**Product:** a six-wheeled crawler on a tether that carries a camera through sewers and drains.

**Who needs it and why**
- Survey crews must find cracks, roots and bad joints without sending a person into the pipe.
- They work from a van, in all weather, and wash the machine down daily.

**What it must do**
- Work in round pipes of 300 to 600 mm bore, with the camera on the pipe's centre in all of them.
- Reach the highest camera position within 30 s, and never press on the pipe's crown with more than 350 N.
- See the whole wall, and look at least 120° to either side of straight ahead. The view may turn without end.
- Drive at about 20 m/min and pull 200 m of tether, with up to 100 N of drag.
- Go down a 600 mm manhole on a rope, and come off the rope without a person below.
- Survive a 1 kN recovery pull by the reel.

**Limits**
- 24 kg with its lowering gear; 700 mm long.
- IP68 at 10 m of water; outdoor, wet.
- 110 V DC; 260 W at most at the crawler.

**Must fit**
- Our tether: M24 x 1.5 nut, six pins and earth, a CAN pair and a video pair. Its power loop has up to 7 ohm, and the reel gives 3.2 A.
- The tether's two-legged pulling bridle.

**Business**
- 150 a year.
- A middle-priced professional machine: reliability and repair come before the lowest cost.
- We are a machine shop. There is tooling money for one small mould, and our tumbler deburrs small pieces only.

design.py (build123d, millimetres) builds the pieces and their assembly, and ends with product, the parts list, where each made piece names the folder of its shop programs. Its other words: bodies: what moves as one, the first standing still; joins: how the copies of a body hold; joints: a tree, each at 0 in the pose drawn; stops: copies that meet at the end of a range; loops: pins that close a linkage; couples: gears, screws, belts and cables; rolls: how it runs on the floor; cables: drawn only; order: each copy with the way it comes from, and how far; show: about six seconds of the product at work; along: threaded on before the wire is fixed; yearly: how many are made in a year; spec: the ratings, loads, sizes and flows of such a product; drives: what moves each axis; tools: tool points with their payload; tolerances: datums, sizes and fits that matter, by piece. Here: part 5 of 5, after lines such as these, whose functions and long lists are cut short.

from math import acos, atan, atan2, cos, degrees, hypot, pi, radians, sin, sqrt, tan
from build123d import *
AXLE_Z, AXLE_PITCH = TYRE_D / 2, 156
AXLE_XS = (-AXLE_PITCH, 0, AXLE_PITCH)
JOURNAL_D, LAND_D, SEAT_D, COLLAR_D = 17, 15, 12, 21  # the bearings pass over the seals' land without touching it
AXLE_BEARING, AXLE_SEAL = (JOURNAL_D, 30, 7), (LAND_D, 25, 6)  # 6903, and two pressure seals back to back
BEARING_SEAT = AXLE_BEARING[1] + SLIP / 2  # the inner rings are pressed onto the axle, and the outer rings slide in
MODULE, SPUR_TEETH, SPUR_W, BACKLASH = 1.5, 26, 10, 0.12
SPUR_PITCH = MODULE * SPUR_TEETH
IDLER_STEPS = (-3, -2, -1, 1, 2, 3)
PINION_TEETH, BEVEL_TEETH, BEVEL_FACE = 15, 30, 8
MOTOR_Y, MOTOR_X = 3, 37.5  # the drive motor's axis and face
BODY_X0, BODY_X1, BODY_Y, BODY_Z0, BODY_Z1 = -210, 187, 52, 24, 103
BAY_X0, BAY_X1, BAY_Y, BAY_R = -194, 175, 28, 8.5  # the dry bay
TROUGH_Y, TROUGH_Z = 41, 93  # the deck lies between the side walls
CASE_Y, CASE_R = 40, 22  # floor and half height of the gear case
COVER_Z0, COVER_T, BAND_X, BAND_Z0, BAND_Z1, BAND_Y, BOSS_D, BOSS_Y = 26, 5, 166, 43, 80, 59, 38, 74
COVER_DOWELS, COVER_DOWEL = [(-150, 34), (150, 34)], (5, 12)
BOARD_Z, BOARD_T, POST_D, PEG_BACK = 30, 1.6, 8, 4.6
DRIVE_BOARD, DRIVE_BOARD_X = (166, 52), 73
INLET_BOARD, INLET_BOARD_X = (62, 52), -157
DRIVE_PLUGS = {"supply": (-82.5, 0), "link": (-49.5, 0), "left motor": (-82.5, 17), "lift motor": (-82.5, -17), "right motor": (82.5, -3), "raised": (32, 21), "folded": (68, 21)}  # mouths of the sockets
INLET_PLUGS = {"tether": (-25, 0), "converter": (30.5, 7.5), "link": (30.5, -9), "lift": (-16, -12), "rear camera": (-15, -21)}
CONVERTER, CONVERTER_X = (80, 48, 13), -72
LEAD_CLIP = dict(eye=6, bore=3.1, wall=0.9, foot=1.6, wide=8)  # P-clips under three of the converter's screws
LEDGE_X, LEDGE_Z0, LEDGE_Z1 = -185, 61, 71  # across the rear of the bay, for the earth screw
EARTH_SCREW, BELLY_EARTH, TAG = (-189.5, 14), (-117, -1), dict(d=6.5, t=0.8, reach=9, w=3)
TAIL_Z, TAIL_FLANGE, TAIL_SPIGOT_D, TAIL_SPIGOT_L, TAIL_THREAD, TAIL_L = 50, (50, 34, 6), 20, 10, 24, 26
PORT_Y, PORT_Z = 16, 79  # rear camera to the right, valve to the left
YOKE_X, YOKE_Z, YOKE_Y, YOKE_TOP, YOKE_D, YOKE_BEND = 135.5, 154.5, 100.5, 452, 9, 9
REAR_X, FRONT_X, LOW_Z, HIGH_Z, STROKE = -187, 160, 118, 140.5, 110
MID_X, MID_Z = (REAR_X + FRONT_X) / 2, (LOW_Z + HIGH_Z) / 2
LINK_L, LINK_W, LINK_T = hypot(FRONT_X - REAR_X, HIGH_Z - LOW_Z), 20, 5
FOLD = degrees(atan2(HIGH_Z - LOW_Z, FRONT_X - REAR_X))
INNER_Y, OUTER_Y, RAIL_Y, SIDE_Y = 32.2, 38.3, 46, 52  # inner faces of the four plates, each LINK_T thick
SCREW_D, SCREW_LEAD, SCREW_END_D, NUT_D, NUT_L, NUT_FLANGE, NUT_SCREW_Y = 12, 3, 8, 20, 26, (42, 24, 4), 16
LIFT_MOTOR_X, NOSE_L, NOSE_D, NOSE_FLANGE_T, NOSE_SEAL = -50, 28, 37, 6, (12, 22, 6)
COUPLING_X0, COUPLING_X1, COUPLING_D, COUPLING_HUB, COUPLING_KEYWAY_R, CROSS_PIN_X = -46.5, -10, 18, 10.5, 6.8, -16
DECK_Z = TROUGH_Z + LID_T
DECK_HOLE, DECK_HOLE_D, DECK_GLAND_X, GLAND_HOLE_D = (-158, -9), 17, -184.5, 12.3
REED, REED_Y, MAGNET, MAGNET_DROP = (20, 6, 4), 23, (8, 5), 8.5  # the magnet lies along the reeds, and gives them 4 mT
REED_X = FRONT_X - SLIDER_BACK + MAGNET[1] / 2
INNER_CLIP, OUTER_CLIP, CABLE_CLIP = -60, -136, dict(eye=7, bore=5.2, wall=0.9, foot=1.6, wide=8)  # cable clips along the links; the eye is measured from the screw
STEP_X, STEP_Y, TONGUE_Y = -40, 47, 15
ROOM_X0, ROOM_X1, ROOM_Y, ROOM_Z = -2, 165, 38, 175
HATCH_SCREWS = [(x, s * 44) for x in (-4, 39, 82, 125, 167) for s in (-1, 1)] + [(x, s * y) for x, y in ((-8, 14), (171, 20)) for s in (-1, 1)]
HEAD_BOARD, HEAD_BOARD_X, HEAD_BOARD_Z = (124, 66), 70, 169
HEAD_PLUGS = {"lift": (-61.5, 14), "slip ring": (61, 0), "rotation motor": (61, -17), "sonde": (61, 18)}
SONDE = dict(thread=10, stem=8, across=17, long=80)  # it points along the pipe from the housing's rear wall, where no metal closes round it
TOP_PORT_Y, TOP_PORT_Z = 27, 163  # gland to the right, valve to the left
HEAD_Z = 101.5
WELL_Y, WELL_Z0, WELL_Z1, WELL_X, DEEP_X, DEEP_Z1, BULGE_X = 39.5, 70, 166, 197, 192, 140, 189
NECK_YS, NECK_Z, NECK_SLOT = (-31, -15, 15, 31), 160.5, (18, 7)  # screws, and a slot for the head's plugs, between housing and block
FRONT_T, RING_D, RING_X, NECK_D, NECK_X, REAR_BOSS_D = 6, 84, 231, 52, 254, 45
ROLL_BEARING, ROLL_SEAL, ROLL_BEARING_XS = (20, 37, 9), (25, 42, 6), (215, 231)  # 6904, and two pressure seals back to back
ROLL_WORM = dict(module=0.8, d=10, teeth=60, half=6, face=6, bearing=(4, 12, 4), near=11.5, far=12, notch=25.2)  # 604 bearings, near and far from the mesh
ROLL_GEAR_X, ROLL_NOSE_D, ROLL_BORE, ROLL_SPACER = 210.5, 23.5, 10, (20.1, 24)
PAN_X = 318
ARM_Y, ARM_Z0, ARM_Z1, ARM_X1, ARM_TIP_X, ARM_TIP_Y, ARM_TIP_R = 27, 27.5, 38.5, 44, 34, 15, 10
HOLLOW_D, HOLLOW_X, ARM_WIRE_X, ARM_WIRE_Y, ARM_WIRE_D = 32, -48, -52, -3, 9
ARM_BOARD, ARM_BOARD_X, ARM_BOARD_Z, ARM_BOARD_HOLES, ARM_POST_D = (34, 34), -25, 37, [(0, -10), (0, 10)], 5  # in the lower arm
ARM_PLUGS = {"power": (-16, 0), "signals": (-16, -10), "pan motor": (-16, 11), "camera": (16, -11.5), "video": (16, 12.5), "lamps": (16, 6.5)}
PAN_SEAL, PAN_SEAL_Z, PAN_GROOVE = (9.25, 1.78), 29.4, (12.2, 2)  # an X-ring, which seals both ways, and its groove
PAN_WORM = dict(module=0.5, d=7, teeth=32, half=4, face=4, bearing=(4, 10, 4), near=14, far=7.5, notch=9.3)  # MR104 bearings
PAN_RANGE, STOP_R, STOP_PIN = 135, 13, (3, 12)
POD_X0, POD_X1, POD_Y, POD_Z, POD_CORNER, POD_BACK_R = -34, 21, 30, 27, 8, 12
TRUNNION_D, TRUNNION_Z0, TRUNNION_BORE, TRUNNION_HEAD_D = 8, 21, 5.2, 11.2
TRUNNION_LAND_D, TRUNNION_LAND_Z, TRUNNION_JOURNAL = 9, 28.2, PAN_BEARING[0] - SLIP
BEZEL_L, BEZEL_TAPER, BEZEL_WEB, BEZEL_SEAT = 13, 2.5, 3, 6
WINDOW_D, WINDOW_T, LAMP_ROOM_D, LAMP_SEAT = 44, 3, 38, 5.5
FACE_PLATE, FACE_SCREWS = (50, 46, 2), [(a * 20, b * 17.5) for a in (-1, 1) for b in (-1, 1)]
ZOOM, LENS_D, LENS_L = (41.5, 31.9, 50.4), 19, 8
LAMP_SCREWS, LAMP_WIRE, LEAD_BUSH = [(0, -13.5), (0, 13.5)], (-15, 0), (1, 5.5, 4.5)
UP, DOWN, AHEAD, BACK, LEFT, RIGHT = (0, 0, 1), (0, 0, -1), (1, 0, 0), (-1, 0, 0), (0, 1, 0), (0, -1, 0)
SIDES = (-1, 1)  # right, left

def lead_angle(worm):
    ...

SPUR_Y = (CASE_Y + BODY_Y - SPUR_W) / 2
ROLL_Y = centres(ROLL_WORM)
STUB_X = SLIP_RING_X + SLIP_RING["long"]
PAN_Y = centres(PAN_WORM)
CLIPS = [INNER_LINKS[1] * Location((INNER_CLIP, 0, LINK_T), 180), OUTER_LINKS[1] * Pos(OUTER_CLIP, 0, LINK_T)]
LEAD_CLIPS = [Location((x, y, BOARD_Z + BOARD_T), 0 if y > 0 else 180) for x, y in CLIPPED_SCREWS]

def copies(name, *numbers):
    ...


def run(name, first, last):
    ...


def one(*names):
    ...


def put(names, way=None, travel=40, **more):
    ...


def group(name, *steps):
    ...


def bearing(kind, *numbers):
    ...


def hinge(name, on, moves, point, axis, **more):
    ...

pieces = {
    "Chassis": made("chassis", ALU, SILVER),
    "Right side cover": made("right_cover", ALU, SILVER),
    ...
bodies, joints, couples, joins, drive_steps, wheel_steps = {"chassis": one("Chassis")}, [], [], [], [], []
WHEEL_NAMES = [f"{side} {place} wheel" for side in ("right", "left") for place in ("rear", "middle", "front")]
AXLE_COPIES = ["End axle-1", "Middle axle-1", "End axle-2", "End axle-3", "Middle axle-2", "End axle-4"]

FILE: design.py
# Inner rings, bushes and seals are drawn line to line with their seats: their own tolerances make them tight
for n, (side, word) in enumerate(zip(SIDES, ("right", "left")), 1):
    out, inward, shaft_way = (0, side, 0), (0, -side, 0), (side, 0, 0)
    wheels, idlers = range(3 * n - 2, 3 * n + 1), range(6 * n - 5, 6 * n + 1)
    for k, x in zip(wheels, AXLE_XS):
        name = WHEEL_NAMES[k - 1]
        bodies[name] = [AXLE_COPIES[k - 1], *[f"{piece}-{k}" for piece in ("Axle gear", "Gear key", "Wheel key", "Hub", "V-ring seal", "Rim", "Tyre", "Wheel cap", "Wheel screw")],
                        *copies("Axle bearing inner ring", k, k + 6), *run("Hub screw", 6 * k - 5, 6 * k)]
        joints.append(hinge(name, "chassis", name, (x, side * BODY_Y, AXLE_Z), LEFT))
        joins += [[f"Tyre-{k}", f"Rim-{k}", "overmould"], [f"V-ring seal-{k}", f"Hub-{k}", "press"]]
        for b in (k, k + 6):
            joins += [[f"Axle seal-{b}", f"{word.capitalize()} side cover-1", "press"], [f"Axle bearing inner ring-{b}", AXLE_COPIES[k - 1], "press"]]
        wheel_steps += [put([f"Wheel key-{k}"], (-side, 0, 0), 8),
                        group(name, put([f"Rim-{k}"]), put([f"Tyre-{k}"], out), put([f"Hub-{k}"], out), put(run("Hub screw", 6 * k - 5, 6 * k), out, 20),
                              put([f"V-ring seal-{k}"], inward, 20)),
                        put([f"@{name}"], out, 70), put([f"Wheel cap-{k}"], out, 10), put([f"Wheel screw-{k}"], out, 20)]
    middle = WHEEL_NAMES[3 * n - 2]
    bodies[middle] += [f"{piece}-{n}" for piece in ("Bevel wheel", "Bevel key", "Bevel wheel set screw")]
    bodies[f"{word} motor"] = [f"{piece}-{n}" for piece in ("Drive motor shaft", "Pinion key", "Bevel pinion", "Pinion set screw", "Pinion bearing inner ring")]
    joins.append([f"Pinion bearing inner ring-{n}", f"Bevel pinion-{n}", "press"])
    joints.append(hinge(f"{word} motor", "chassis", f"{word} motor", (-side * MOTOR_X, side * MOTOR_Y, AXLE_Z), AHEAD))
    couples.append({"follows": f"{word} motor", "drive": middle, "ratio": BEVEL_TEETH / PINION_TEETH, "between": [f"Bevel pinion-{n}", f"Bevel wheel-{n}"]})
    for k, step in zip(idlers, IDLER_STEPS):
        bodies[f"idler {k}"] = [f"Idler gear-{k}", f"Idler bush-{k}"]
        joints.append(hinge(f"idler {k}", "chassis", f"idler {k}", (step * SPUR_PITCH, side * (SPUR_Y + SPUR_W / 2), AXLE_Z), LEFT))
        joins += [[f"Idler bush-{k}", f"Idler gear-{k}", "press"], [f"Idler pin-{k}", "Chassis-1", "press"]]
    train = [(WHEEL_NAMES[k - 1], f"Axle gear-{k}") for k in wheels]
    for end, between in ((train[0], idlers[2::-1]), (train[2], idlers[3:])):
        chain = [train[1], *[(f"idler {k}", f"Idler gear-{k}") for k in between], end]
        couples += [{"follows": b[0], "drive": a[0], "ratio": -1, "between": [b[1], a[1]]} for a, b in zip(chain, chain[1:])]
    joins += [[dowel_pin, "Chassis-1", "press"] for dowel_pin in run("Cover dowel", 2 * n - 1, 2 * n)]
    drive_steps += [
        put(copies("Idler pin", *idlers) + run("Cover dowel", 2 * n - 1, 2 * n), out),
        group(f"{word} pinion", put([f"Bevel pinion-{n}"]), put(bearing("Pinion", n), (-side, 0, 0), 15)),
        group(f"{word} drive", put([f"Drive motor-{n}", f"Drive motor shaft-{n}"]), put([f"Pinion key-{n}"], inward, 10), put([f"Motor plate-{n}"], shaft_way),
              put(run("Drive motor screw", 4 * n - 3, 4 * n), shaft_way), put([f"@{word} pinion"], shaft_way), put([f"Pinion set screw-{n}"], UP, 20)),
        put([f"@{word} drive"], UP, 70), put(run("Motor plate screw", 2 * n - 1, 2 * n), out),
        put([f"Bevel wheel-{n}"], path=[[0, 3.8 * side, 0], [0, 0, 70]])]
    for k in wheels:
        key_way = (-side, 0, 0)
        drive_steps += [group(f"axle {k}", put([AXLE_COPIES[k - 1]]), put(bearing("Axle", k), inward), put([f"Gear key-{k}"] + [f"Bevel key-{n}"] * (k == 3 * n - 1), key_way, 10),
                              put([f"Axle gear-{k}"], out, 80), put(bearing("Axle", k + 6), out, 80)),
                        put([f"@axle {k}"], out, 60)]
    drive_steps.append(put([f"Bevel wheel set screw-{n}"], UP, 40))
    for k in idlers:
        drive_steps += [group(f"idler {k}", put([f"Idler gear-{k}"]), put([f"Idler bush-{k}"], out, 20)), put([f"@idler {k}"], out)]
    drive_steps += [
        put([f"Gear case O-ring-{n}"], out, 70),
        put([f"{word.capitalize()} side cover-1"], out, 70), put(run("Side cover screw", 16 * n - 15, 16 * n), out, 20),
        *[put(copies("Axle seal", *[k + row for k in wheels]), out, 55) for row in (0, 6)]]  # over a fitting cone
    wheel_steps += [put([f"Hook spacer-{n}"], out, 60), put([f"Hook bracket-{n}"], out, 60), put(run("Hook screw", 2 * n - 1, 2 * n), out, 60)]

bodies |= {
    "lift screw": one("Lift motor shaft", "Lift coupling", "Coupling key", "Cross pin", "Lead screw", "Thrust sleeve", "Thrust nut") + copies("Thrust bearing shaft washer", 1, 2),
    "slider": one("Cross slider", "Lead nut", "Limit magnet") + copies("Nut screw", 1, 2) + copies("Slider pin", 1, 2) + copies("Slider shoe", 1, 2) + copies("Thread wiper", 1, 2),
    "inner links": [*[f"{piece}-{k}" for k in (1, 2) for piece in ("Inner link", "Link tie", "Lower pivot screw", "Centre pivot screw", "Pivot nut", "Pivot washer", "Long spacer")],
                    *copies("Upper pivot screw", 3, 4), *one("Cable clip", "Clip screw")],
    "right outer link": ["Outer link-1", *copies("Pivot bush", 1, 3, 5)],
    "left outer link": ["Outer link-2", *copies("Pivot bush", 2, 4, 6), "Cable clip-2", "Clip screw-2"],
    "right upper shoe": ["Slide shoe-1"],
    "left upper shoe": ["Slide shoe-2"],
    "top": [*one("Top housing", "Top hatch", "Hatch O-ring", "Head board", "Sonde", "Rear cover", "Cover stay", "Rear tie", "Front block", "Neck O-ring", "Front plate", "Block O-ring",
                 "Rotation motor bracket", "Rotation motor mount", "Rotation motor", "Slip ring plate", "Slip ring grommet", "Slip ring stator"), "Cable gland-2", "Test valve-2",
            *[f"{piece}-{k}" for k in (1, 2) for piece in ("Side plate", "Carrying peg", "Peg screw", "Stay screw", "Rear cover screw", "Upper pivot screw", "Short spacer", "Rotation bearing outer ring",
                                                           "Rotation seal", "Rotation worm bearing outer ring", "Rotation motor screw", "Mount screw", "Bracket screw", "Bracket dowel", "Pillar", "Pillar screw",
                                                           "Blanking screw")],
            *run("Hatch screw", 1, len(HATCH_SCREWS)), *run("Board screw", 12, 15), *run("Side plate screw", 1, 8), *run("Front plate screw", 1, 6), *run("Brow screw", 1, 4), *run("Block screw", 1, 4)],
    "rotation worm": one("Rotation worm", "Rotation motor shaft") + copies("Rotation worm bearing inner ring", 1, 2),
    "fork": [*one("Fork", "Rotation shaft", "Rotation worm wheel", "Bearing spacer", "Rotation clutch washer", "Tab washer", "Rotation clutch nut", "Slip ring rotor", "Rotor sleeve", "Flange O-ring",
                  "Upper fork cover", "Lower fork cover", "Pan motor", "Pan motor bracket", "Pan motor mount", "Pan stop pin", "Arm board"),
             *run("Flange screw", 1, 4), *run("Fork cover screw", 1, 12), *copies("Mount screw", 3, 4), *copies("Bracket dowel", 3, 4),
             *[f"{piece}-{k}" for k in (1, 2) for piece in ("Rotation bearing inner ring", "Fork O-ring", "Pan bearing outer ring", "Pan seal", "Pan worm bearing outer ring", "Pan motor screw",
                                                            "Pan bracket screw", "Arm board screw", "Rotation clutch spring")]],
    "pan worm": one("Pan worm", "Pan motor shaft") + copies("Pan worm bearing inner ring", 1, 2),
    "pod": [*one("Camera pod", "Bezel", "Pod O-ring", "Zoom camera", "Lamp board", "Window O-ring", "Window", "Face plate", "Drive trunnion", "Cable trunnion", "Pan worm wheel",
                 "Pan clutch washer", "Pan clutch nut", "Pan magnet", "Trunnion O-ring", "Lens baffle", "Lead bush"),
            *[f"{piece}-{k}" for k in (1, 2) for piece in ("Pan bearing inner ring", "Trunnion set screw", "Camera screw", "Pan clutch spring")], *run("Bezel screw", 1, 4), *run("Face plate screw", 1, 4)],
    "yoke": copies("Yoke rod", 1, 2) + one("Yoke crosspiece"),
}

RAILS = ("Right rail", "Left rail")
YOKE_STOPS = {-84.1: "Rear cover", 112.3: "Guard"}  # the yoke lies down on these
SWING = degrees(acos((FRONT_X - STROKE - REAR_X) / LINK_L)) - FOLD  # of the links, from folded to raised
joints += [
    {"name": "lift", "type": "slide", "on": "chassis", "moves": "slider", "at": [FRONT_X, 0, LOW_Z], "axis": list(BACK), "range": [0, STROKE]},
    hinge("lift screw", "chassis", "lift screw", (LIFT_MOTOR_X, 0, LOW_Z), AHEAD),
    hinge("lower pivot", "chassis", "inner links", (REAR_X, 0, LOW_Z), RIGHT, range=[0, SWING]),
    hinge("right centre pivot", "inner links", "right outer link", (MID_X, -OUTER_Y, MID_Z), LEFT, range=[0, 2 * SWING]),
    hinge("left centre pivot", "inner links", "left outer link", (MID_X, OUTER_Y, MID_Z), LEFT, range=[0, 2 * SWING]),
    hinge("upper pivot", "right outer link", "top", (REAR_X, -OUTER_Y, HIGH_Z), RIGHT, range=[0, SWING]),
    *[{"name": f"{word} upper slide", "type": "slide", "on": "top", "moves": f"{word} upper shoe", "at": [FRONT_X, s * SIDE_Y, HIGH_Z], "axis": list(BACK), "range": [0, STROKE]} for s, word in zip(SIDES, ("right", "left"))],
    hinge("head rotation", "top", "fork", (RING_X, 0, HEAD_Z), AHEAD),
    hinge("rotation worm", "top", "rotation worm", (ROLL_GEAR_X, ROLL_Y, HEAD_Z), UP),
    hinge("head pan", "fork", "pod", (PAN_X, 0, HEAD_Z), UP, range=[-PAN_RANGE, PAN_RANGE]),
    hinge("pan worm", "fork", "pan worm", (PAN_X, PAN_Y, HEAD_Z + ARM_Z1), AHEAD),
    hinge("yoke", "chassis", "yoke", (YOKE_X, 0, YOKE_Z), LEFT, range=list(YOKE_STOPS), lifts_off=True, holds_by="hand", posed=True),
]
loops = [
    *[{"between": [f"{word} outer link", "slider"], "at": [FRONT_X, s * OUTER_Y, LOW_Z], "axis": list(LEFT)} for s, word in zip(SIDES, ("right", "left"))],
    *[{"between": ["inner links", f"{word} upper shoe"], "at": [FRONT_X, s * SIDE_Y, HIGH_Z], "axis": list(LEFT)} for s, word in zip(SIDES, ("right", "left"))],
    {"between": ["left outer link", "top"], "at": [REAR_X, OUTER_Y, HIGH_Z], "axis": list(LEFT)},
]
couples += [
    {"follows": "lift screw", "drive": "lift", "ratio": 360 / SCREW_LEAD, "between": one("Lead screw", "Lead nut"), "unit": True},
    {"follows": "rotation worm", "drive": "head rotation", "ratio": -ROLL_WORM["teeth"], "between": one("Rotation worm", "Rotation worm wheel")},
    {"follows": "pan worm", "drive": "head pan", "ratio": PAN_WORM["teeth"], "between": one("Pan worm", "Pan worm wheel")},
]
joins += [
    *[[f"Pivot bush-{k}", seat, "press"] for k, seat in enumerate(copies("Outer link", 1, 2) * 3 + one(*RAILS) * 2, 1)],
    *[[f"{piece}-{k}", seat, how] for k in (1, 2) for piece, seat, how in (
        ("Slider pin", "Cross slider-1", "press"), ("Yoke rod", "Yoke crosspiece-1", "weld"), ("Limit switch", "Deck-1", "glue"), ("Heat pad", "Belly cover-1", "glue"),
        ("Lift seal", "Lift nose-1", "press"), ("Thread wiper", "Lead nut-1", "press"), ("Rotation bearing outer ring", "Front plate-1", "press"), ("Rotation seal", "Front plate-1", "press"),
        ("Pan bearing outer ring", "Fork-1", "press"))],  # TIG welds; silicone under the switches; the pads are self-adhesive
    *[[f"{axis} worm bearing {ring}", f"{axis} {seat}-1", "glue"] for axis in ("Rotation", "Pan")
      for ring, seat in (("inner ring-1", "worm"), ("inner ring-2", "worm"), ("outer ring-1", "motor bracket"))],  # retaining compound: a press fit would pinch such small bearings
    *[[*one(a, b), how] for a, b, how in (
        ("Bridge bush", "Bridge", "press"), ("Bridge cap", "Bridge", "press"), ("Cross pin", "Lift coupling", "press"), ("Pan stop pin", "Fork", "glue"), ("Lead bush", "Bezel", "press"),
        ("Thrust sleeve", "Lead screw", "glue"), ("Limit magnet", "Cross slider", "glue"),
        ("Tether connector", "Tether socket", "glue"), ("Rotor sleeve", "Rotation shaft", "press"), ("Slip ring rotor", "Rotor sleeve", "press"), ("Pan magnet", "Cable trunnion", "glue"),
        ("Lens baffle", "Zoom camera", "glue"))],  # epoxy; the baffle is self-adhesive
    *[[f"Pan bearing inner ring-{k}", f"{word} trunnion-1", "glue"] for k, word in ((1, "Drive"), (2, "Cable"))],  # they slide in by hand, with retaining compound, so no force passes the balls
    ["Lift seal-3", "Bridge-1", "press"],
    *[[f"Bracket dowel-{k}", f"{axis} motor bracket-1", "press"] for k, axis in enumerate(("Rotation", "Rotation", "Pan", "Pan"), 1)],
    *[[f"Slider shoe-{k}", f"Slider pin-{k}", "press"] for k in (1, 2)],
]


def both_sides(name, first, count=1, travel=40, inward=False):
    """The steps that put the same pieces on from the right and from the left."""
    return [put(run(name, first + k * count, first + (k + 1) * count - 1), (0, -s if inward else s, 0), travel) for k, s in enumerate(SIDES)]


def worm_drive(axis, from_worm, from_motor, screw):
    """The steps that build a head drive on the bench."""
    return [group(f"{axis} worm", put(one(f"{axis} worm")), put(bearing(f"{axis} worm", 1), from_motor, 10), put(bearing(f"{axis} worm", 2), from_worm, 10)),
            group(f"{axis} motor", put(one(f"{axis} motor", f"{axis} motor shaft")), put(one(f"{axis} motor mount"), from_worm), put(copies(f"{axis} motor screw", 1, 2), from_worm)),
            group(f"{axis} drive", put(one(f"{axis} motor bracket")), put([f"@{axis} worm"], from_motor), put([f"@{axis} motor"], from_motor), put(copies("Mount screw", screw, screw + 1), from_motor))]


# Gears, worms, the lead screw and all seals are greased as they go in.
# The thrust nut is turned until the screw has no play, and each clutch nut until its clutch slips at the drive's peak; then a tab is bent into the slotted one.
# Each cover closes after the plugs behind it are in: the lower fork cover after the slip ring's, the hatch after the front plate's, and the belly last, held 60 mm off on its leads' loops.
# The lift cable is threaded through both glands with its contacts crimped on, and gets its plug housings afterwards.
order = [
    put(one("Chassis")), put(one("Guard"), AHEAD), put(copies("Guard set screw", 1, 2), RIGHT), put(["Guard set screw-3"], DOWN),
    *drive_steps, put(one("Gear shroud"), DOWN), put(copies("Shroud screw", 1, 2), DOWN),
    group("tail", put(one("Tether socket")), put(one("Tether connector"), BACK), put(one("Socket O-ring"), AHEAD, 15)),
    put(copies("Eye bolt", 1, 2), BACK), put(["@tail"], BACK), put(run("Socket screw", 1, 4) + one("Rear camera", "Test valve"), BACK), put(one("Earth tag"), DOWN), put(one("Earth screw"), DOWN),
    group("lift motor", put(one("Lift motor", "Lift motor shaft")), put(one("Coupling key"), LEFT, 10), put(one("Lift coupling"), AHEAD), put(one("Lift nose"), AHEAD, 50),
          put(["Lift seal-1"], AHEAD), put(["Lift seal-2"], AHEAD), put(run("Sealing washer", 1, 4), AHEAD), put(run("Lift motor screw", 1, 4), AHEAD), put(one("Nose O-ring"), BACK, 140)),
    group("hood", put(one("Lift hood")), put(["@lift motor"], AHEAD, 150), put(copies("Nose screw", 1, 2), AHEAD)),
    group("deck", put(one("Deck")), put(one("Hood O-ring", "Cable gland"), UP), put(["@hood"], UP), put(run("Hood screw", 1, 8) + one("Gland nut") + copies("Limit switch", 1, 2), DOWN)),
    group("nut", put(one("Lead nut")), put(["Thread wiper-1"], BACK, 10), put(["Thread wiper-2"], AHEAD, 10)),
    group("slider", put(one("Cross slider")), *both_sides("Slider pin", 1), put(one("Limit magnet"), BACK, 10), put(["@nut"], BACK), put(copies("Nut screw", 1, 2), BACK, 25)),
    group("bridge", put(one("Bridge")), put(one("Bridge bush"), BACK), put(one("Thrust bearing shaft washer", "Thrust bearing housing washer"), BACK), put(["Lift seal-3"], BACK)),
    put(["Bay O-ring-1"], UP), put(["@deck"], UP), put(run("Lid screw", 1, 18), UP), put(one("Lead screw"), AHEAD), put(one("Cross pin"), LEFT, 20),
    put(["@slider"], AHEAD, 70), put(one("Thrust sleeve"), AHEAD), put(["@bridge"], AHEAD),
    put(["Thrust bearing shaft washer-2", "Thrust bearing housing washer-2"], AHEAD), put(one("Thrust nut"), AHEAD), put(one("Bridge cap"), AHEAD),
    group("inner links", put(["Inner link-2"]), put(one("Cable clip"), RIGHT, 15), put(one("Clip screw"), RIGHT, 15), put(copies("Link tie", 1, 2), RIGHT, 20), put(["Inner link-1"], RIGHT)),
    put(["@inner links"], UP),
    *[step for n, s in enumerate(SIDES, 1) for step in (
        group(f"outer link {n}", put([f"Outer link-{n}"]), put(copies("Pivot bush", n, n + 2, n + 4), (0, -s, 0), 15),
              *[put([f"{piece}-2"], RIGHT, 15) for piece in ("Cable clip", "Clip screw") if s > 0]), put([f"@outer link {n}"], (0, s, 0)),
        put([f"Pivot washer-{n}", f"Slider shoe-{n}"], (0, s, 0)), put([f"Centre pivot screw-{n}"], (0, s, 0)),
        group(f"rail {n}", put(one(RAILS[n - 1])), put([f"Pivot bush-{n + 6}"], (0, s, 0), 15), put([f"Pivot bush-{n + 8}"], (0, -s, 0), 15)), put([f"@rail {n}"], (0, s, 0)),
        put(run("Rail screw", 4 * n - 3, 4 * n), UP),
        put(run("Bridge screw", 2 * n - 1, 2 * n) + [f"Lower pivot screw-{n}"], (0, s, 0)), put([f"Pivot nut-{n}"], (0, -s, 0), 12))],
    put(copies("Anchor screw", 1, 2), UP, 60), put(one("Rear tie"), UP),
    group("bezel", put(one("Bezel")), put(one("Lead bush"), BACK), put(one("Zoom camera"), BACK), put(one("Lamp board"), AHEAD), put(copies("Camera screw", 1, 2) + one("Window O-ring", "Lens baffle"), AHEAD),
          put(one("Window"), AHEAD), put(one("Face plate"), AHEAD), put(run("Face plate screw", 1, 4), AHEAD)),
    *worm_drive("Pan", AHEAD, BACK, 3), *worm_drive("Rotation", DOWN, UP, 1),
    group("cable trunnion", put(one("Cable trunnion")), put(one("Pan magnet"), DOWN, 10)),
    group("slip ring", put(one("Slip ring stator", "Slip ring rotor")), put(one("Rotor sleeve"), AHEAD, 15)),
    group("rotation shaft", put(one("Rotation shaft")), put(["@slip ring"], BACK)),
    group("pod", put(one("Camera pod")), put(one("Trunnion O-ring"), UP, 10)),
    group("head", put(one("Fork")), *[step for k, way in ((1, UP), (2, DOWN)) for step in (put([f"Pan seal-{k}"], way), put(bearing("Pan", k), way))],
          put(["@pod"], AHEAD, 90), put(one("Drive trunnion", "Pan stop pin"), UP), put(["@cable trunnion"], DOWN), put(copies("Trunnion set screw", 1, 2) + one("Pod O-ring"), AHEAD, 50),
          put(["@bezel"], AHEAD, 80), put(run("Bezel screw", 1, 4), AHEAD), put(one("Pan worm wheel"), UP),
          put(["@Pan drive"], (-tan(radians(lead_angle(PAN_WORM))), 0, 1)), put(copies("Bracket dowel", 3, 4), UP), put(copies("Pan bracket screw", 1, 2), UP),
          *[put([name], UP) for name in ("Pan clutch washer-1", *copies("Pan clutch spring", 1, 2), "Pan clutch nut-1")],
          put(one("Arm board"), DOWN), put(copies("Arm board screw", 1, 2), DOWN), put(one("Flange O-ring"), BACK), put(["@rotation shaft"], BACK), put(run("Flange screw", 1, 4), BACK),
          *[step for k, word, way in ((1, "Upper", UP), (2, "Lower", DOWN)) for step in (put([f"Fork O-ring-{k}"], way), put(one(f"{word} fork cover"), way), put(run("Fork cover screw", 6 * k - 5, 6 * k), way))]),
    group("stay", put(one("Slip ring plate")), put(one("Slip ring grommet"), BACK, 10)),

    group("front plate", put(one("Front plate")), put(bearing("Rotation", 1), BACK), put(one("Bearing spacer"), AHEAD), put(bearing("Rotation", 2), AHEAD),
          put(["Rotation seal-1"], AHEAD), put(["Rotation seal-2"], AHEAD), put(["@head"], AHEAD, 70),
          put(one("Rotation worm wheel"), BACK), put(["@Rotation drive"], LEFT), put(copies("Bracket dowel", 1, 2), BACK), put(copies("Bracket screw", 1, 2), BACK),
          *[put([name], BACK) for name in ("Rotation clutch washer-1", *copies("Rotation clutch spring", 1, 2), *one("Tab washer", "Rotation clutch nut"))],
          put(copies("Pillar", 1, 2), BACK), put(["@stay"], BACK), put(copies("Pillar screw", 1, 2), BACK)),
    group("top", put(one("Top housing")), put(one("Sonde"), BACK), put(one("Head board"), DOWN), put(run("Board screw", 12, 15), DOWN), put(["Cable gland-2", "Test valve-2"], BACK),
          put(one("Neck O-ring"), AHEAD), put(one("Front block"), AHEAD), put(run("Block screw", 1, 4) + one("Block O-ring"), AHEAD), put(["@front plate"], AHEAD), put(run("Front plate screw", 1, 6), AHEAD),
          put(run("Brow screw", 1, 4), AHEAD), put(one("Hatch O-ring"), DOWN), put(one("Top hatch"), DOWN), put(run("Hatch screw", 1, len(HATCH_SCREWS)), DOWN),
          put(copies("Blanking screw", 1, 2), UP)),
    put(["@top"], UP, 150), *both_sides("Short spacer", 1), *both_sides("Long spacer", 1), *both_sides("Slide shoe", 1),
    *[step for n, s in enumerate(SIDES, 1) for step in (
        group(f"side plate {n}", put([f"Side plate-{n}"]), put([f"Carrying peg-{n}"], (0, s, 0)), put([f"Peg screw-{n}"], (0, -s, 0))), put([f"@side plate {n}"], (0, s, 0)))],
    *both_sides("Side plate screw", 1, 4), *both_sides("Upper pivot screw", 1), *both_sides("Upper pivot screw", 3),
    group("rear cover", put(one("Rear cover")), put(one("Cover stay"), DOWN, 20), *both_sides("Stay screw", 1, travel=15)), put(["@rear cover"], path=[[-22, 0, 0], [0, 0, 60]]),
    put(copies("Rear cover screw", 1, 2), UP),
    group("belly", put(one("Belly cover")), put(copies("Heat pad", 1, 2), UP), put(one("Drive board", "Inlet board", "Converter") + ["Earth tag-2"], UP), put(run("Lead clip", 1, 3), UP),
          put(run("Board screw", 1, 11) + run("Converter screw", 1, 3) + ["Earth screw-2"], UP)),
    put(["Bay O-ring-2"], DOWN), put(["@belly"], DOWN), put(run("Lid screw", 19, 36), DOWN),
    *wheel_steps,
    group("yoke", put(one("Yoke crosspiece")), *both_sides("Yoke rod", 1)), put(["@yoke"], path=[[0, 0, 2], [-45, 0, 0], [0, 0, 60]]),
]


def plug(board_x, mouth, above=None):
    """The end of a cable in a socket on one of the boards in the bay; above: how high it ends in an upright one."""
    inside = 0 if above else PEG_BACK if mouth[0] < 0 else -PEG_BACK
    return board_x + mouth[0] + inside, mouth[1], BOARD_Z + BOARD_T + (above or 3.5)


def head_plug(name, dz=0):
    return HEAD_BOARD_X + HEAD_PLUGS[name][0], -HEAD_PLUGS[name][1], HEAD_BOARD_Z - BOARD_T - 2.6 + dz


def in_head(x, y, z):
    return PAN_X + x, y, HEAD_Z + z


def arm_plug(name, dz=0):
    return in_head(ARM_BOARD_X + ARM_PLUGS[name][0], -ARM_PLUGS[name][1], dz - ARM_BOARD_Z - BOARD_T - 1.5)


def through_clip(place, size, way):
    """Both ends of a clip's eye, in the order in which a cable meets them that runs ahead or back."""
    ends = sorted(tuple(round(v, 1) for v in (place * Pos(s * size["wide"] / 2, size["eye"], size["bore"] / 2 + size["wall"])).position) for s in SIDES)
    return [item for end in ends[::way[0]] for item in (end, way)]


def on(body, *way):
    """Points of a cable on one body, each followed by its direction."""
    return [[body, list(point), list(heading)] for point, heading in zip(way[::2], way[1::2])]


def cable(d, colour, *legs):
    return {"d": d, "finish": f"{colour} rubber", "through": [point for leg in legs for point in leg]}


# Supply rails
#   110 V DC, 3.2 A   tether of 7 ohm at most, from the reel's isolated supply, whose latching stop button cuts it; fuse F1 on the inlet board
#   24 V, 12.5 A      converter, which works from 66 V up; feeds the drive board and, through its fuse F2 and the inlet board, the head board (1.5 A)
#                     All loads at their limits take 9.8 A; that is 260 W, or 2.9 A at the 90 V that the longest tether leaves.
#   12 V, 0.3 A       drive board, switched; rear camera, and relay K1, which turns the tether's video pair over to it
#   12 V, 2 A         head board; rotation motor, sonde and, through the slip ring and the arm board, pan motor, zoom camera and lamps
#   3.3 V, 0.2 A      on the drive board, the head board and the arm board; controllers, CAN, encoders and sensors
# Loads and inputs
#   right and left drive motors   2.8 A, 3.2 A at most   bridges U4 and U5 of the drive board, 6-core cables with the Hall encoders
#   lift motor                    1.7 A at most          bridge U6 of the drive board, 6-core cable with its encoder
#   two limit switches            inputs of the drive board, 2-core cables; each closes about 9 mm before its end, and the encoder counts the rest
#   rotation motor, pan motor     0.55 A and 0.2 A       bridges U4 and U5 of the head board; 6 cores with the encoder, and 2 cores
#   the head's angles             the arm board reads roll from gravity and pan from the trunnion's magnet, behind both clutches; I2C through the slip ring
#   lamps                         0.67 A at 6.2 V        LED driver U1 of the arm board, dimmed from the head board; 2 cores through the trunnion
#   No brakes are fitted: the bridges short the drive motors, and the lead screw and both worms lock themselves.
#   The tether's earth core is screwed to chassis and belly, and leads to the reel's earth-fault monitor.
#   Two plated holes of the inlet board tie GND to the belly, so that core is the CAN bus's reference too.
#   Each cable is drawn as one or two strands, whatever its cores, and without its plug
WALL_Y, THIN_WALL_Y, LINK_CABLE_Y, WRAP_R = BAY_Y - 2.5, BAY_Y - 1.5, INNER_Y - 3.5, 14
LOOP_Y = 21.5  # the lift cable's service loop lies beside the left drive motor
cables = [
    cable(3, "red", on("chassis", (BODY_X0, 0, TAIL_Z), AHEAD, (BAY_X0 + 1, 0, TAIL_Z), AHEAD, (-182.5, 10, TAIL_Z), LEFT, (-182, 20, 60), UP, (-182, 10, 70), RIGHT, (-181, 0, 60), DOWN,
                       plug(INLET_BOARD_X, INLET_PLUGS["tether"], 7), DOWN)),
    cable(1.5, "green", on("chassis", (BODY_X0, 3.5, 51.5), AHEAD, (-196, 3.5, 51.5), AHEAD, (-190.5, 9, 51.5), LEFT, (-190, 15, 51.5), LEFT, (EARTH_SCREW[0], EARTH_SCREW[1] + 6.5, LEDGE_Z0 - TAG["t"]), UP)),
    cable(1.5, "green", on("chassis", (BELLY_EARTH[0], BELLY_EARTH[1] - 6, BOARD_Z + TAG["t"]), UP, (-126, -3, 44.5), BACK, (-150, -3, 44.5), BACK, (-155.5, 2.5, 44.5), LEFT, (-150, 8, 44.5), AHEAD,
                           (-134, 8, 44.5), AHEAD, (-128.5, 13.5, 44.5), LEFT, (-134, 19, 44.5), BACK, (-165, 19, 44.5), BACK, (EARTH_SCREW[0], EARTH_SCREW[1] + 8.3, LEDGE_Z0 - TAG["t"]), UP)),
    cable(2.5, "red", on("chassis", plug(INLET_BOARD_X, INLET_PLUGS["converter"]), AHEAD, (CONVERTER_X - 31, 7.5, 37), AHEAD)),
    cable(3, "red", on("chassis", (CONVERTER_X + 31, 0, 37), AHEAD, plug(DRIVE_BOARD_X, DRIVE_PLUGS["supply"]), AHEAD)),
    cable(3, "grey", on("chassis", plug(INLET_BOARD_X, INLET_PLUGS["link"]), AHEAD, (-121, -17, 35), (1, -4, 0), *through_clip(LEAD_CLIPS[0], LEAD_CLIP, AHEAD), (-70, -23.6, 34.5), AHEAD, (-43, -23.8, 39), AHEAD,
                          (-29, -12, 40), (1, 1.3, 0.1), (-10, -1, 45.5), (5, 0.5, 1), (14, 0, 47), AHEAD, plug(DRIVE_BOARD_X, DRIVE_PLUGS["link"], 6), DOWN)),
    cable(3, "black", on("chassis", plug(DRIVE_BOARD_X, DRIVE_PLUGS["right motor"]), AHEAD, (158, -MOTOR_Y, 35.5), AHEAD, (169, -14, 36), RIGHT, (158, -WALL_Y, 36), BACK, (135, -WALL_Y, 36), BACK,
                         (125, -WALL_Y, 46), UP, (135, -WALL_Y, 56), AHEAD, (160, -WALL_Y, 50), (4, 0, 1), (171, -19, 57), (0.2, 1, 0.5), (171, -10.4, 59), LEFT)),
    cable(3, "black", on("chassis", plug(DRIVE_BOARD_X, DRIVE_PLUGS["left motor"]), BACK, *through_clip(LEAD_CLIPS[2], LEAD_CLIP, BACK), (-66, WALL_Y, 57), BACK, (-92, WALL_Y, 35), BACK,
                         (-118, WALL_Y, 57), BACK, (-143, WALL_Y, 41), BACK, (-160, WALL_Y, 47), (-2, 0, 1), (-171, 19, 57), (-0.2, -1, 0.5), (-171, 10.4, 59), RIGHT)),
    cable(2.5, "black", on("chassis", plug(DRIVE_BOARD_X, DRIVE_PLUGS["lift motor"]), BACK, *through_clip(LEAD_CLIPS[1], LEAD_CLIP, BACK), (-56, -THIN_WALL_Y, 36), (-3, 0, 1),
                           (-85, -THIN_WALL_Y, 47), BACK, (-110, -WALL_Y, 48), BACK, (-120, -WALL_Y, 58), UP, (-110, -WALL_Y, 68), AHEAD, (-100, -WALL_Y, 78), UP,
                           (-110, -WALL_Y, 88), BACK, (-140, -22, 88), (-2, 1, 0), (-156, -14, 94), (-1, 0.3, 1), (-163, -4, 108.5), (0, 1, 2))),
    cable(1.5, "white", on("chassis", plug(DRIVE_BOARD_X, DRIVE_PLUGS["raised"], 6), UP, (125, 22, 52), AHEAD, (135, 22, 62), UP, (125, 22, 72), BACK, (70, 22, 74), BACK,
                           (REED_X - STROKE + REED[0] / 2, REED_Y, TROUGH_Z - 2), BACK)),
    cable(1.5, "white", on("chassis", plug(DRIVE_BOARD_X, DRIVE_PLUGS["folded"], 6), UP, (128, WALL_Y, 48), BACK, (95, WALL_Y, 55), BACK, (78, WALL_Y, 72), UP, (95, WALL_Y, 89), AHEAD,
                           (REED_X - REED[0] / 2, REED_Y, TROUGH_Z - 2), AHEAD)),
    cable(2.5, "grey", on("chassis", (BODY_X0 + 12, -PORT_Y, PORT_Z), AHEAD, (-194, -PORT_Y, PORT_Z), AHEAD, (-172, -THIN_WALL_Y, 78), AHEAD,
                          (-150, -THIN_WALL_Y, 76), AHEAD, (-140, -THIN_WALL_Y, 66), DOWN, (-150, -THIN_WALL_Y, 56), BACK,
                          plug(INLET_BOARD_X, INLET_PLUGS["rear camera"], 6), DOWN)),
    cable(4.5, "black",
          on("chassis", plug(INLET_BOARD_X, INLET_PLUGS["lift"], 7), UP, (-160, -18, 52.6), (2, -1, 0), (-143, -LOOP_Y, 52.6), AHEAD, (-129, -LOOP_Y, 66.6), UP, (-143, -LOOP_Y, 80.6), BACK,
             (-165, -20, 76.5), (-5, 1, -1), (-177.5, -12, 74.4), (-1, 1.5, 0), (DECK_GLAND_X, 0, 88.6), UP, (DECK_GLAND_X, 0, DECK_Z + 19), UP, (DECK_GLAND_X, 14, 130), LEFT),
          on("inner links", (-169, LINK_CABLE_Y, 130), AHEAD, *through_clip(CLIPS[0], CABLE_CLIP, AHEAD), (MID_X, LINK_CABLE_Y, MID_Z - WRAP_R), AHEAD),
          on("left outer link", (MID_X + WRAP_R, LINK_CABLE_Y, MID_Z), UP, (MID_X, LINK_CABLE_Y, MID_Z + WRAP_R), BACK, *through_clip(CLIPS[1], CABLE_CLIP, BACK)),
          on("top", (-174, 8, 152), (0, -1, 0.2), (-145, -TOP_PORT_Y, TOP_PORT_Z), AHEAD, (STEP_X - 19, -TOP_PORT_Y, TOP_PORT_Z), AHEAD, (ROOM_X0 - 6, -TOP_PORT_Y, TOP_PORT_Z), AHEAD, head_plug("lift"), (1, 2, 0))),
    cable(1.5, "white", on("top", head_plug("sonde"), AHEAD, (139, -13, 169), (0, 1, 0.8), (131, -8, 173), BACK, (12, 0, 173), BACK, (ROOM_X0 - 3, 0, TOP_PORT_Z), BACK,
                           (STEP_X + SONDE["stem"], 0, TOP_PORT_Z), BACK)),
    *[cable(1.2, colour, on("top", head_plug("rotation motor", dz), AHEAD, (150, 13, NECK_Z + dz), (2, -1, 0), (ROOM_X1 + 2, 2, NECK_Z + dz), AHEAD, (WELL_X, 2, NECK_Z + dz), AHEAD,
                            (207, 11, NECK_Z + 1 + dz), LEFT, (209, 24.9, NECK_Z + 3 + dz), LEFT)) for colour, dz in (("red", 0.7), ("black", -0.7))],
    cable(3, "grey", on("top", head_plug("slip ring"), (2, 0, -1), (145, -1.5, NECK_Z), AHEAD, (WELL_X, -1.5, NECK_Z), AHEAD, (207, -1.5, NECK_Z - 10), DOWN, (201, -1, 135), (-1, 0, -1), (195, 0, 119), DOWN, (195, 0, 104), DOWN)),
    cable(1.5, "red", on("fork", (STUB_X + 9, -0.3, HEAD_Z), AHEAD, in_head(-59.5, -0.3, 0), AHEAD, in_head(-53, -0.3, -7), DOWN, in_head(-53, -0.3, -34), DOWN, in_head(-47, 0, -40.1), AHEAD, arm_plug("power"), AHEAD)),
    cable(1.5, "grey", on("fork", (STUB_X + 9, 1.5, HEAD_Z), AHEAD, in_head(-59.5, 1.8, 0), AHEAD, in_head(-53, 2, -7), DOWN, in_head(-53, 2, -34), DOWN, in_head(-50, 7, -40.1), (1, 1.3, 0), arm_plug("signals"), AHEAD)),
    *[cable(1, colour, on("fork", arm_plug("pan motor", -gap), BACK, in_head(-50, -7.5, -40.1 - gap), (-1, 1.3, 0), in_head(-53 - gap, -2.5, -34), UP, in_head(ARM_WIRE_X - gap, ARM_WIRE_Y, 0), UP,
                          in_head(ARM_WIRE_X - gap, ARM_WIRE_Y, 31), UP, in_head(-58, ARM_WIRE_Y, 36.1 - gap), BACK, in_head(-66.5, 4, 36.1 - gap), LEFT, in_head(-60, PAN_Y, 36.1 - gap), AHEAD))
      for colour, gap in (("red", 0.6), ("black", -0.6))],
    *[cable(d, "grey", on("fork", arm_plug(name), AHEAD, in_head(0.7, 7 * side, -43.8), (0, -side, 0), in_head(0.7, side, -38), UP), on("pod", in_head(0.7, side, -TRUNNION_Z0), UP, in_head(0.7, side, -ZOOM[1] / 2), UP))
      for d, name, side in ((1.3, "camera", 1), (1.1, "video", -1))],
    cable(1, "red", on("fork", arm_plug("lamps"), AHEAD, in_head(-2.8, -4.5, -42.5), (1, 2, 0), in_head(-1.3, -0.5, -38), UP),
          on("pod", in_head(-1.3, -0.5, -TRUNNION_Z0), UP, in_head(-1.3, -5, -17.4), RIGHT, in_head(10, LAMP_WIRE[0], -17.4), AHEAD, in_head(15, LAMP_WIRE[0], -12), UP, in_head(15, LAMP_WIRE[0], -5), UP,
             in_head(20, *LAMP_WIRE), AHEAD, in_head(POD_X1 + LAMP_SEAT, *LAMP_WIRE), AHEAD)),
]


def close_bores(side, dowel_y, seat_y):
    """The dowels set a cover to the chassis, so that both bearings of each axle run in line."""
    # H7 is counted from the drawn size, which puts the dowels' under-size seats near N7
    return [*[{"at": [x, side * dowel_y, z], "size": "H7", "position": 0.04} for x, z in COVER_DOWELS],
            *[{"at": [x + BEARING_SEAT / 2, side * seat_y, AXLE_Z], "size": "H7", "position": 0.05, "ra": 1.6} for x in AXLE_XS]]


def seal_land(d, z):
    """Hardened and plunge-ground."""
    return {"general": "ISO 2768-mK", "features": [{"at": [-d / 2, 0, z], "size": "h8", "ra": 0.4}]}


tolerances = {
    **{name: seal_land(LAND_D, BOSS_Y - AXLE_SEAL[2]) for name in ("End axle", "Middle axle")},
    "Rotation shaft": seal_land(ROLL_SEAL[0], -ROLL_SEAL[2]),
    **{name: seal_land(TRUNNION_LAND_D, PAN_SEAL_Z) for name in ("Drive trunnion", "Cable trunnion")},
    "Lift coupling": seal_land(NOSE_SEAL[0], COUPLING_HUB + NOSE_SEAL[2]),
    "Thrust sleeve": seal_land(NOSE_SEAL[0], 3),
    "Chassis": {"general": "ISO 2768-mK", "datums": [[BODY_X0 + 10, -BODY_Y, AXLE_Z]], "features": [bore for s in SIDES for bore in close_bores(s, BODY_Y - 3, CASE_Y - 3)]},
    **{f"{word} side cover": {"general": "ISO 2768-mK", "datums": [[BODY_X1 - 4, s * BODY_Y, AXLE_Z]], "features": close_bores(s, BODY_Y + 3, BODY_Y + 3)} for s, word in zip(SIDES, ("Right", "Left"))},
}

product = {
    "name": "Six-wheeled pipeline inspection crawler",
    "yearly": 150,
    "pieces": pieces,
    "bodies": bodies,
    "joins": joins,
    "joints": joints,
    "loops": loops,
    "couples": couples,
    "stops": [{"joint": "lift", "at": 0, "between": one("Side plate", "Right side cover")}, {"joint": "lift", "at": STROKE, "between": one("Slider shoe", "Right rail")}]
             + [{"joint": "yoke", "at": end, "between": one("Yoke crosspiece", rest)} for end, rest in YOKE_STOPS.items()],
    "rolls": {"along": list(AHEAD), "wheels": [[name, f"Tyre-{k}"] for k, name in enumerate(WHEEL_NAMES, 1)], "driven_by": "right middle wheel"},  # both sides drive, and it steers by their speeds
    "drives": [  # speeds are without load; the peaks are the current limits of the wheels and the lift, and where the head's clutches slip
        *[{"joint": f"{word} middle wheel", "by": [f"Drive motor-{n}", f"Drive motor shaft-{n}"], "rated": 5.1, "peak": 5.9, "speed": 330} for n, word in ((1, "right"), (2, "left"))],
        {"joint": "lift", "by": one("Lift motor", "Lift motor shaft"), "rated": 1100, "peak": 1900, "speed": 5.5},
        {"joint": "head rotation", "by": one("Rotation motor", "Rotation motor shaft"), "rated": 1, "peak": 1.5, "speed": 40},
        {"joint": "head pan", "by": one("Pan motor", "Pan motor shaft"), "rated": 0.45, "peak": 0.6, "speed": 32},
    ],
    "tools": [{"on": "Face plate-1", "at": [PAN_X + POD_X1 + BEZEL_L + FACE_PLATE[2], 0, HEAD_Z], "payload_kg": 0}],
    "cables": cables,
    "tolerances": tolerances,
    "order": order,
    "show": [
        {"move": {"right middle wheel": 240, "left middle wheel": 240}, "seconds": 1.5},
        {"move": {"lift": STROKE}, "seconds": 1.5},
        {"light": True, "move": {"head pan": 90}, "seconds": 0.8},
        {"move": {"head rotation": 360}, "seconds": 1.8},
        {"move": {"head pan": 0, "lift": 0}, "seconds": 1.2},
    ],
    "spec": {"grams": 18600, "volts": 110, "watts": 260, "ip": 68, "use": "outdoor, wet", "depth_m": 10},
}
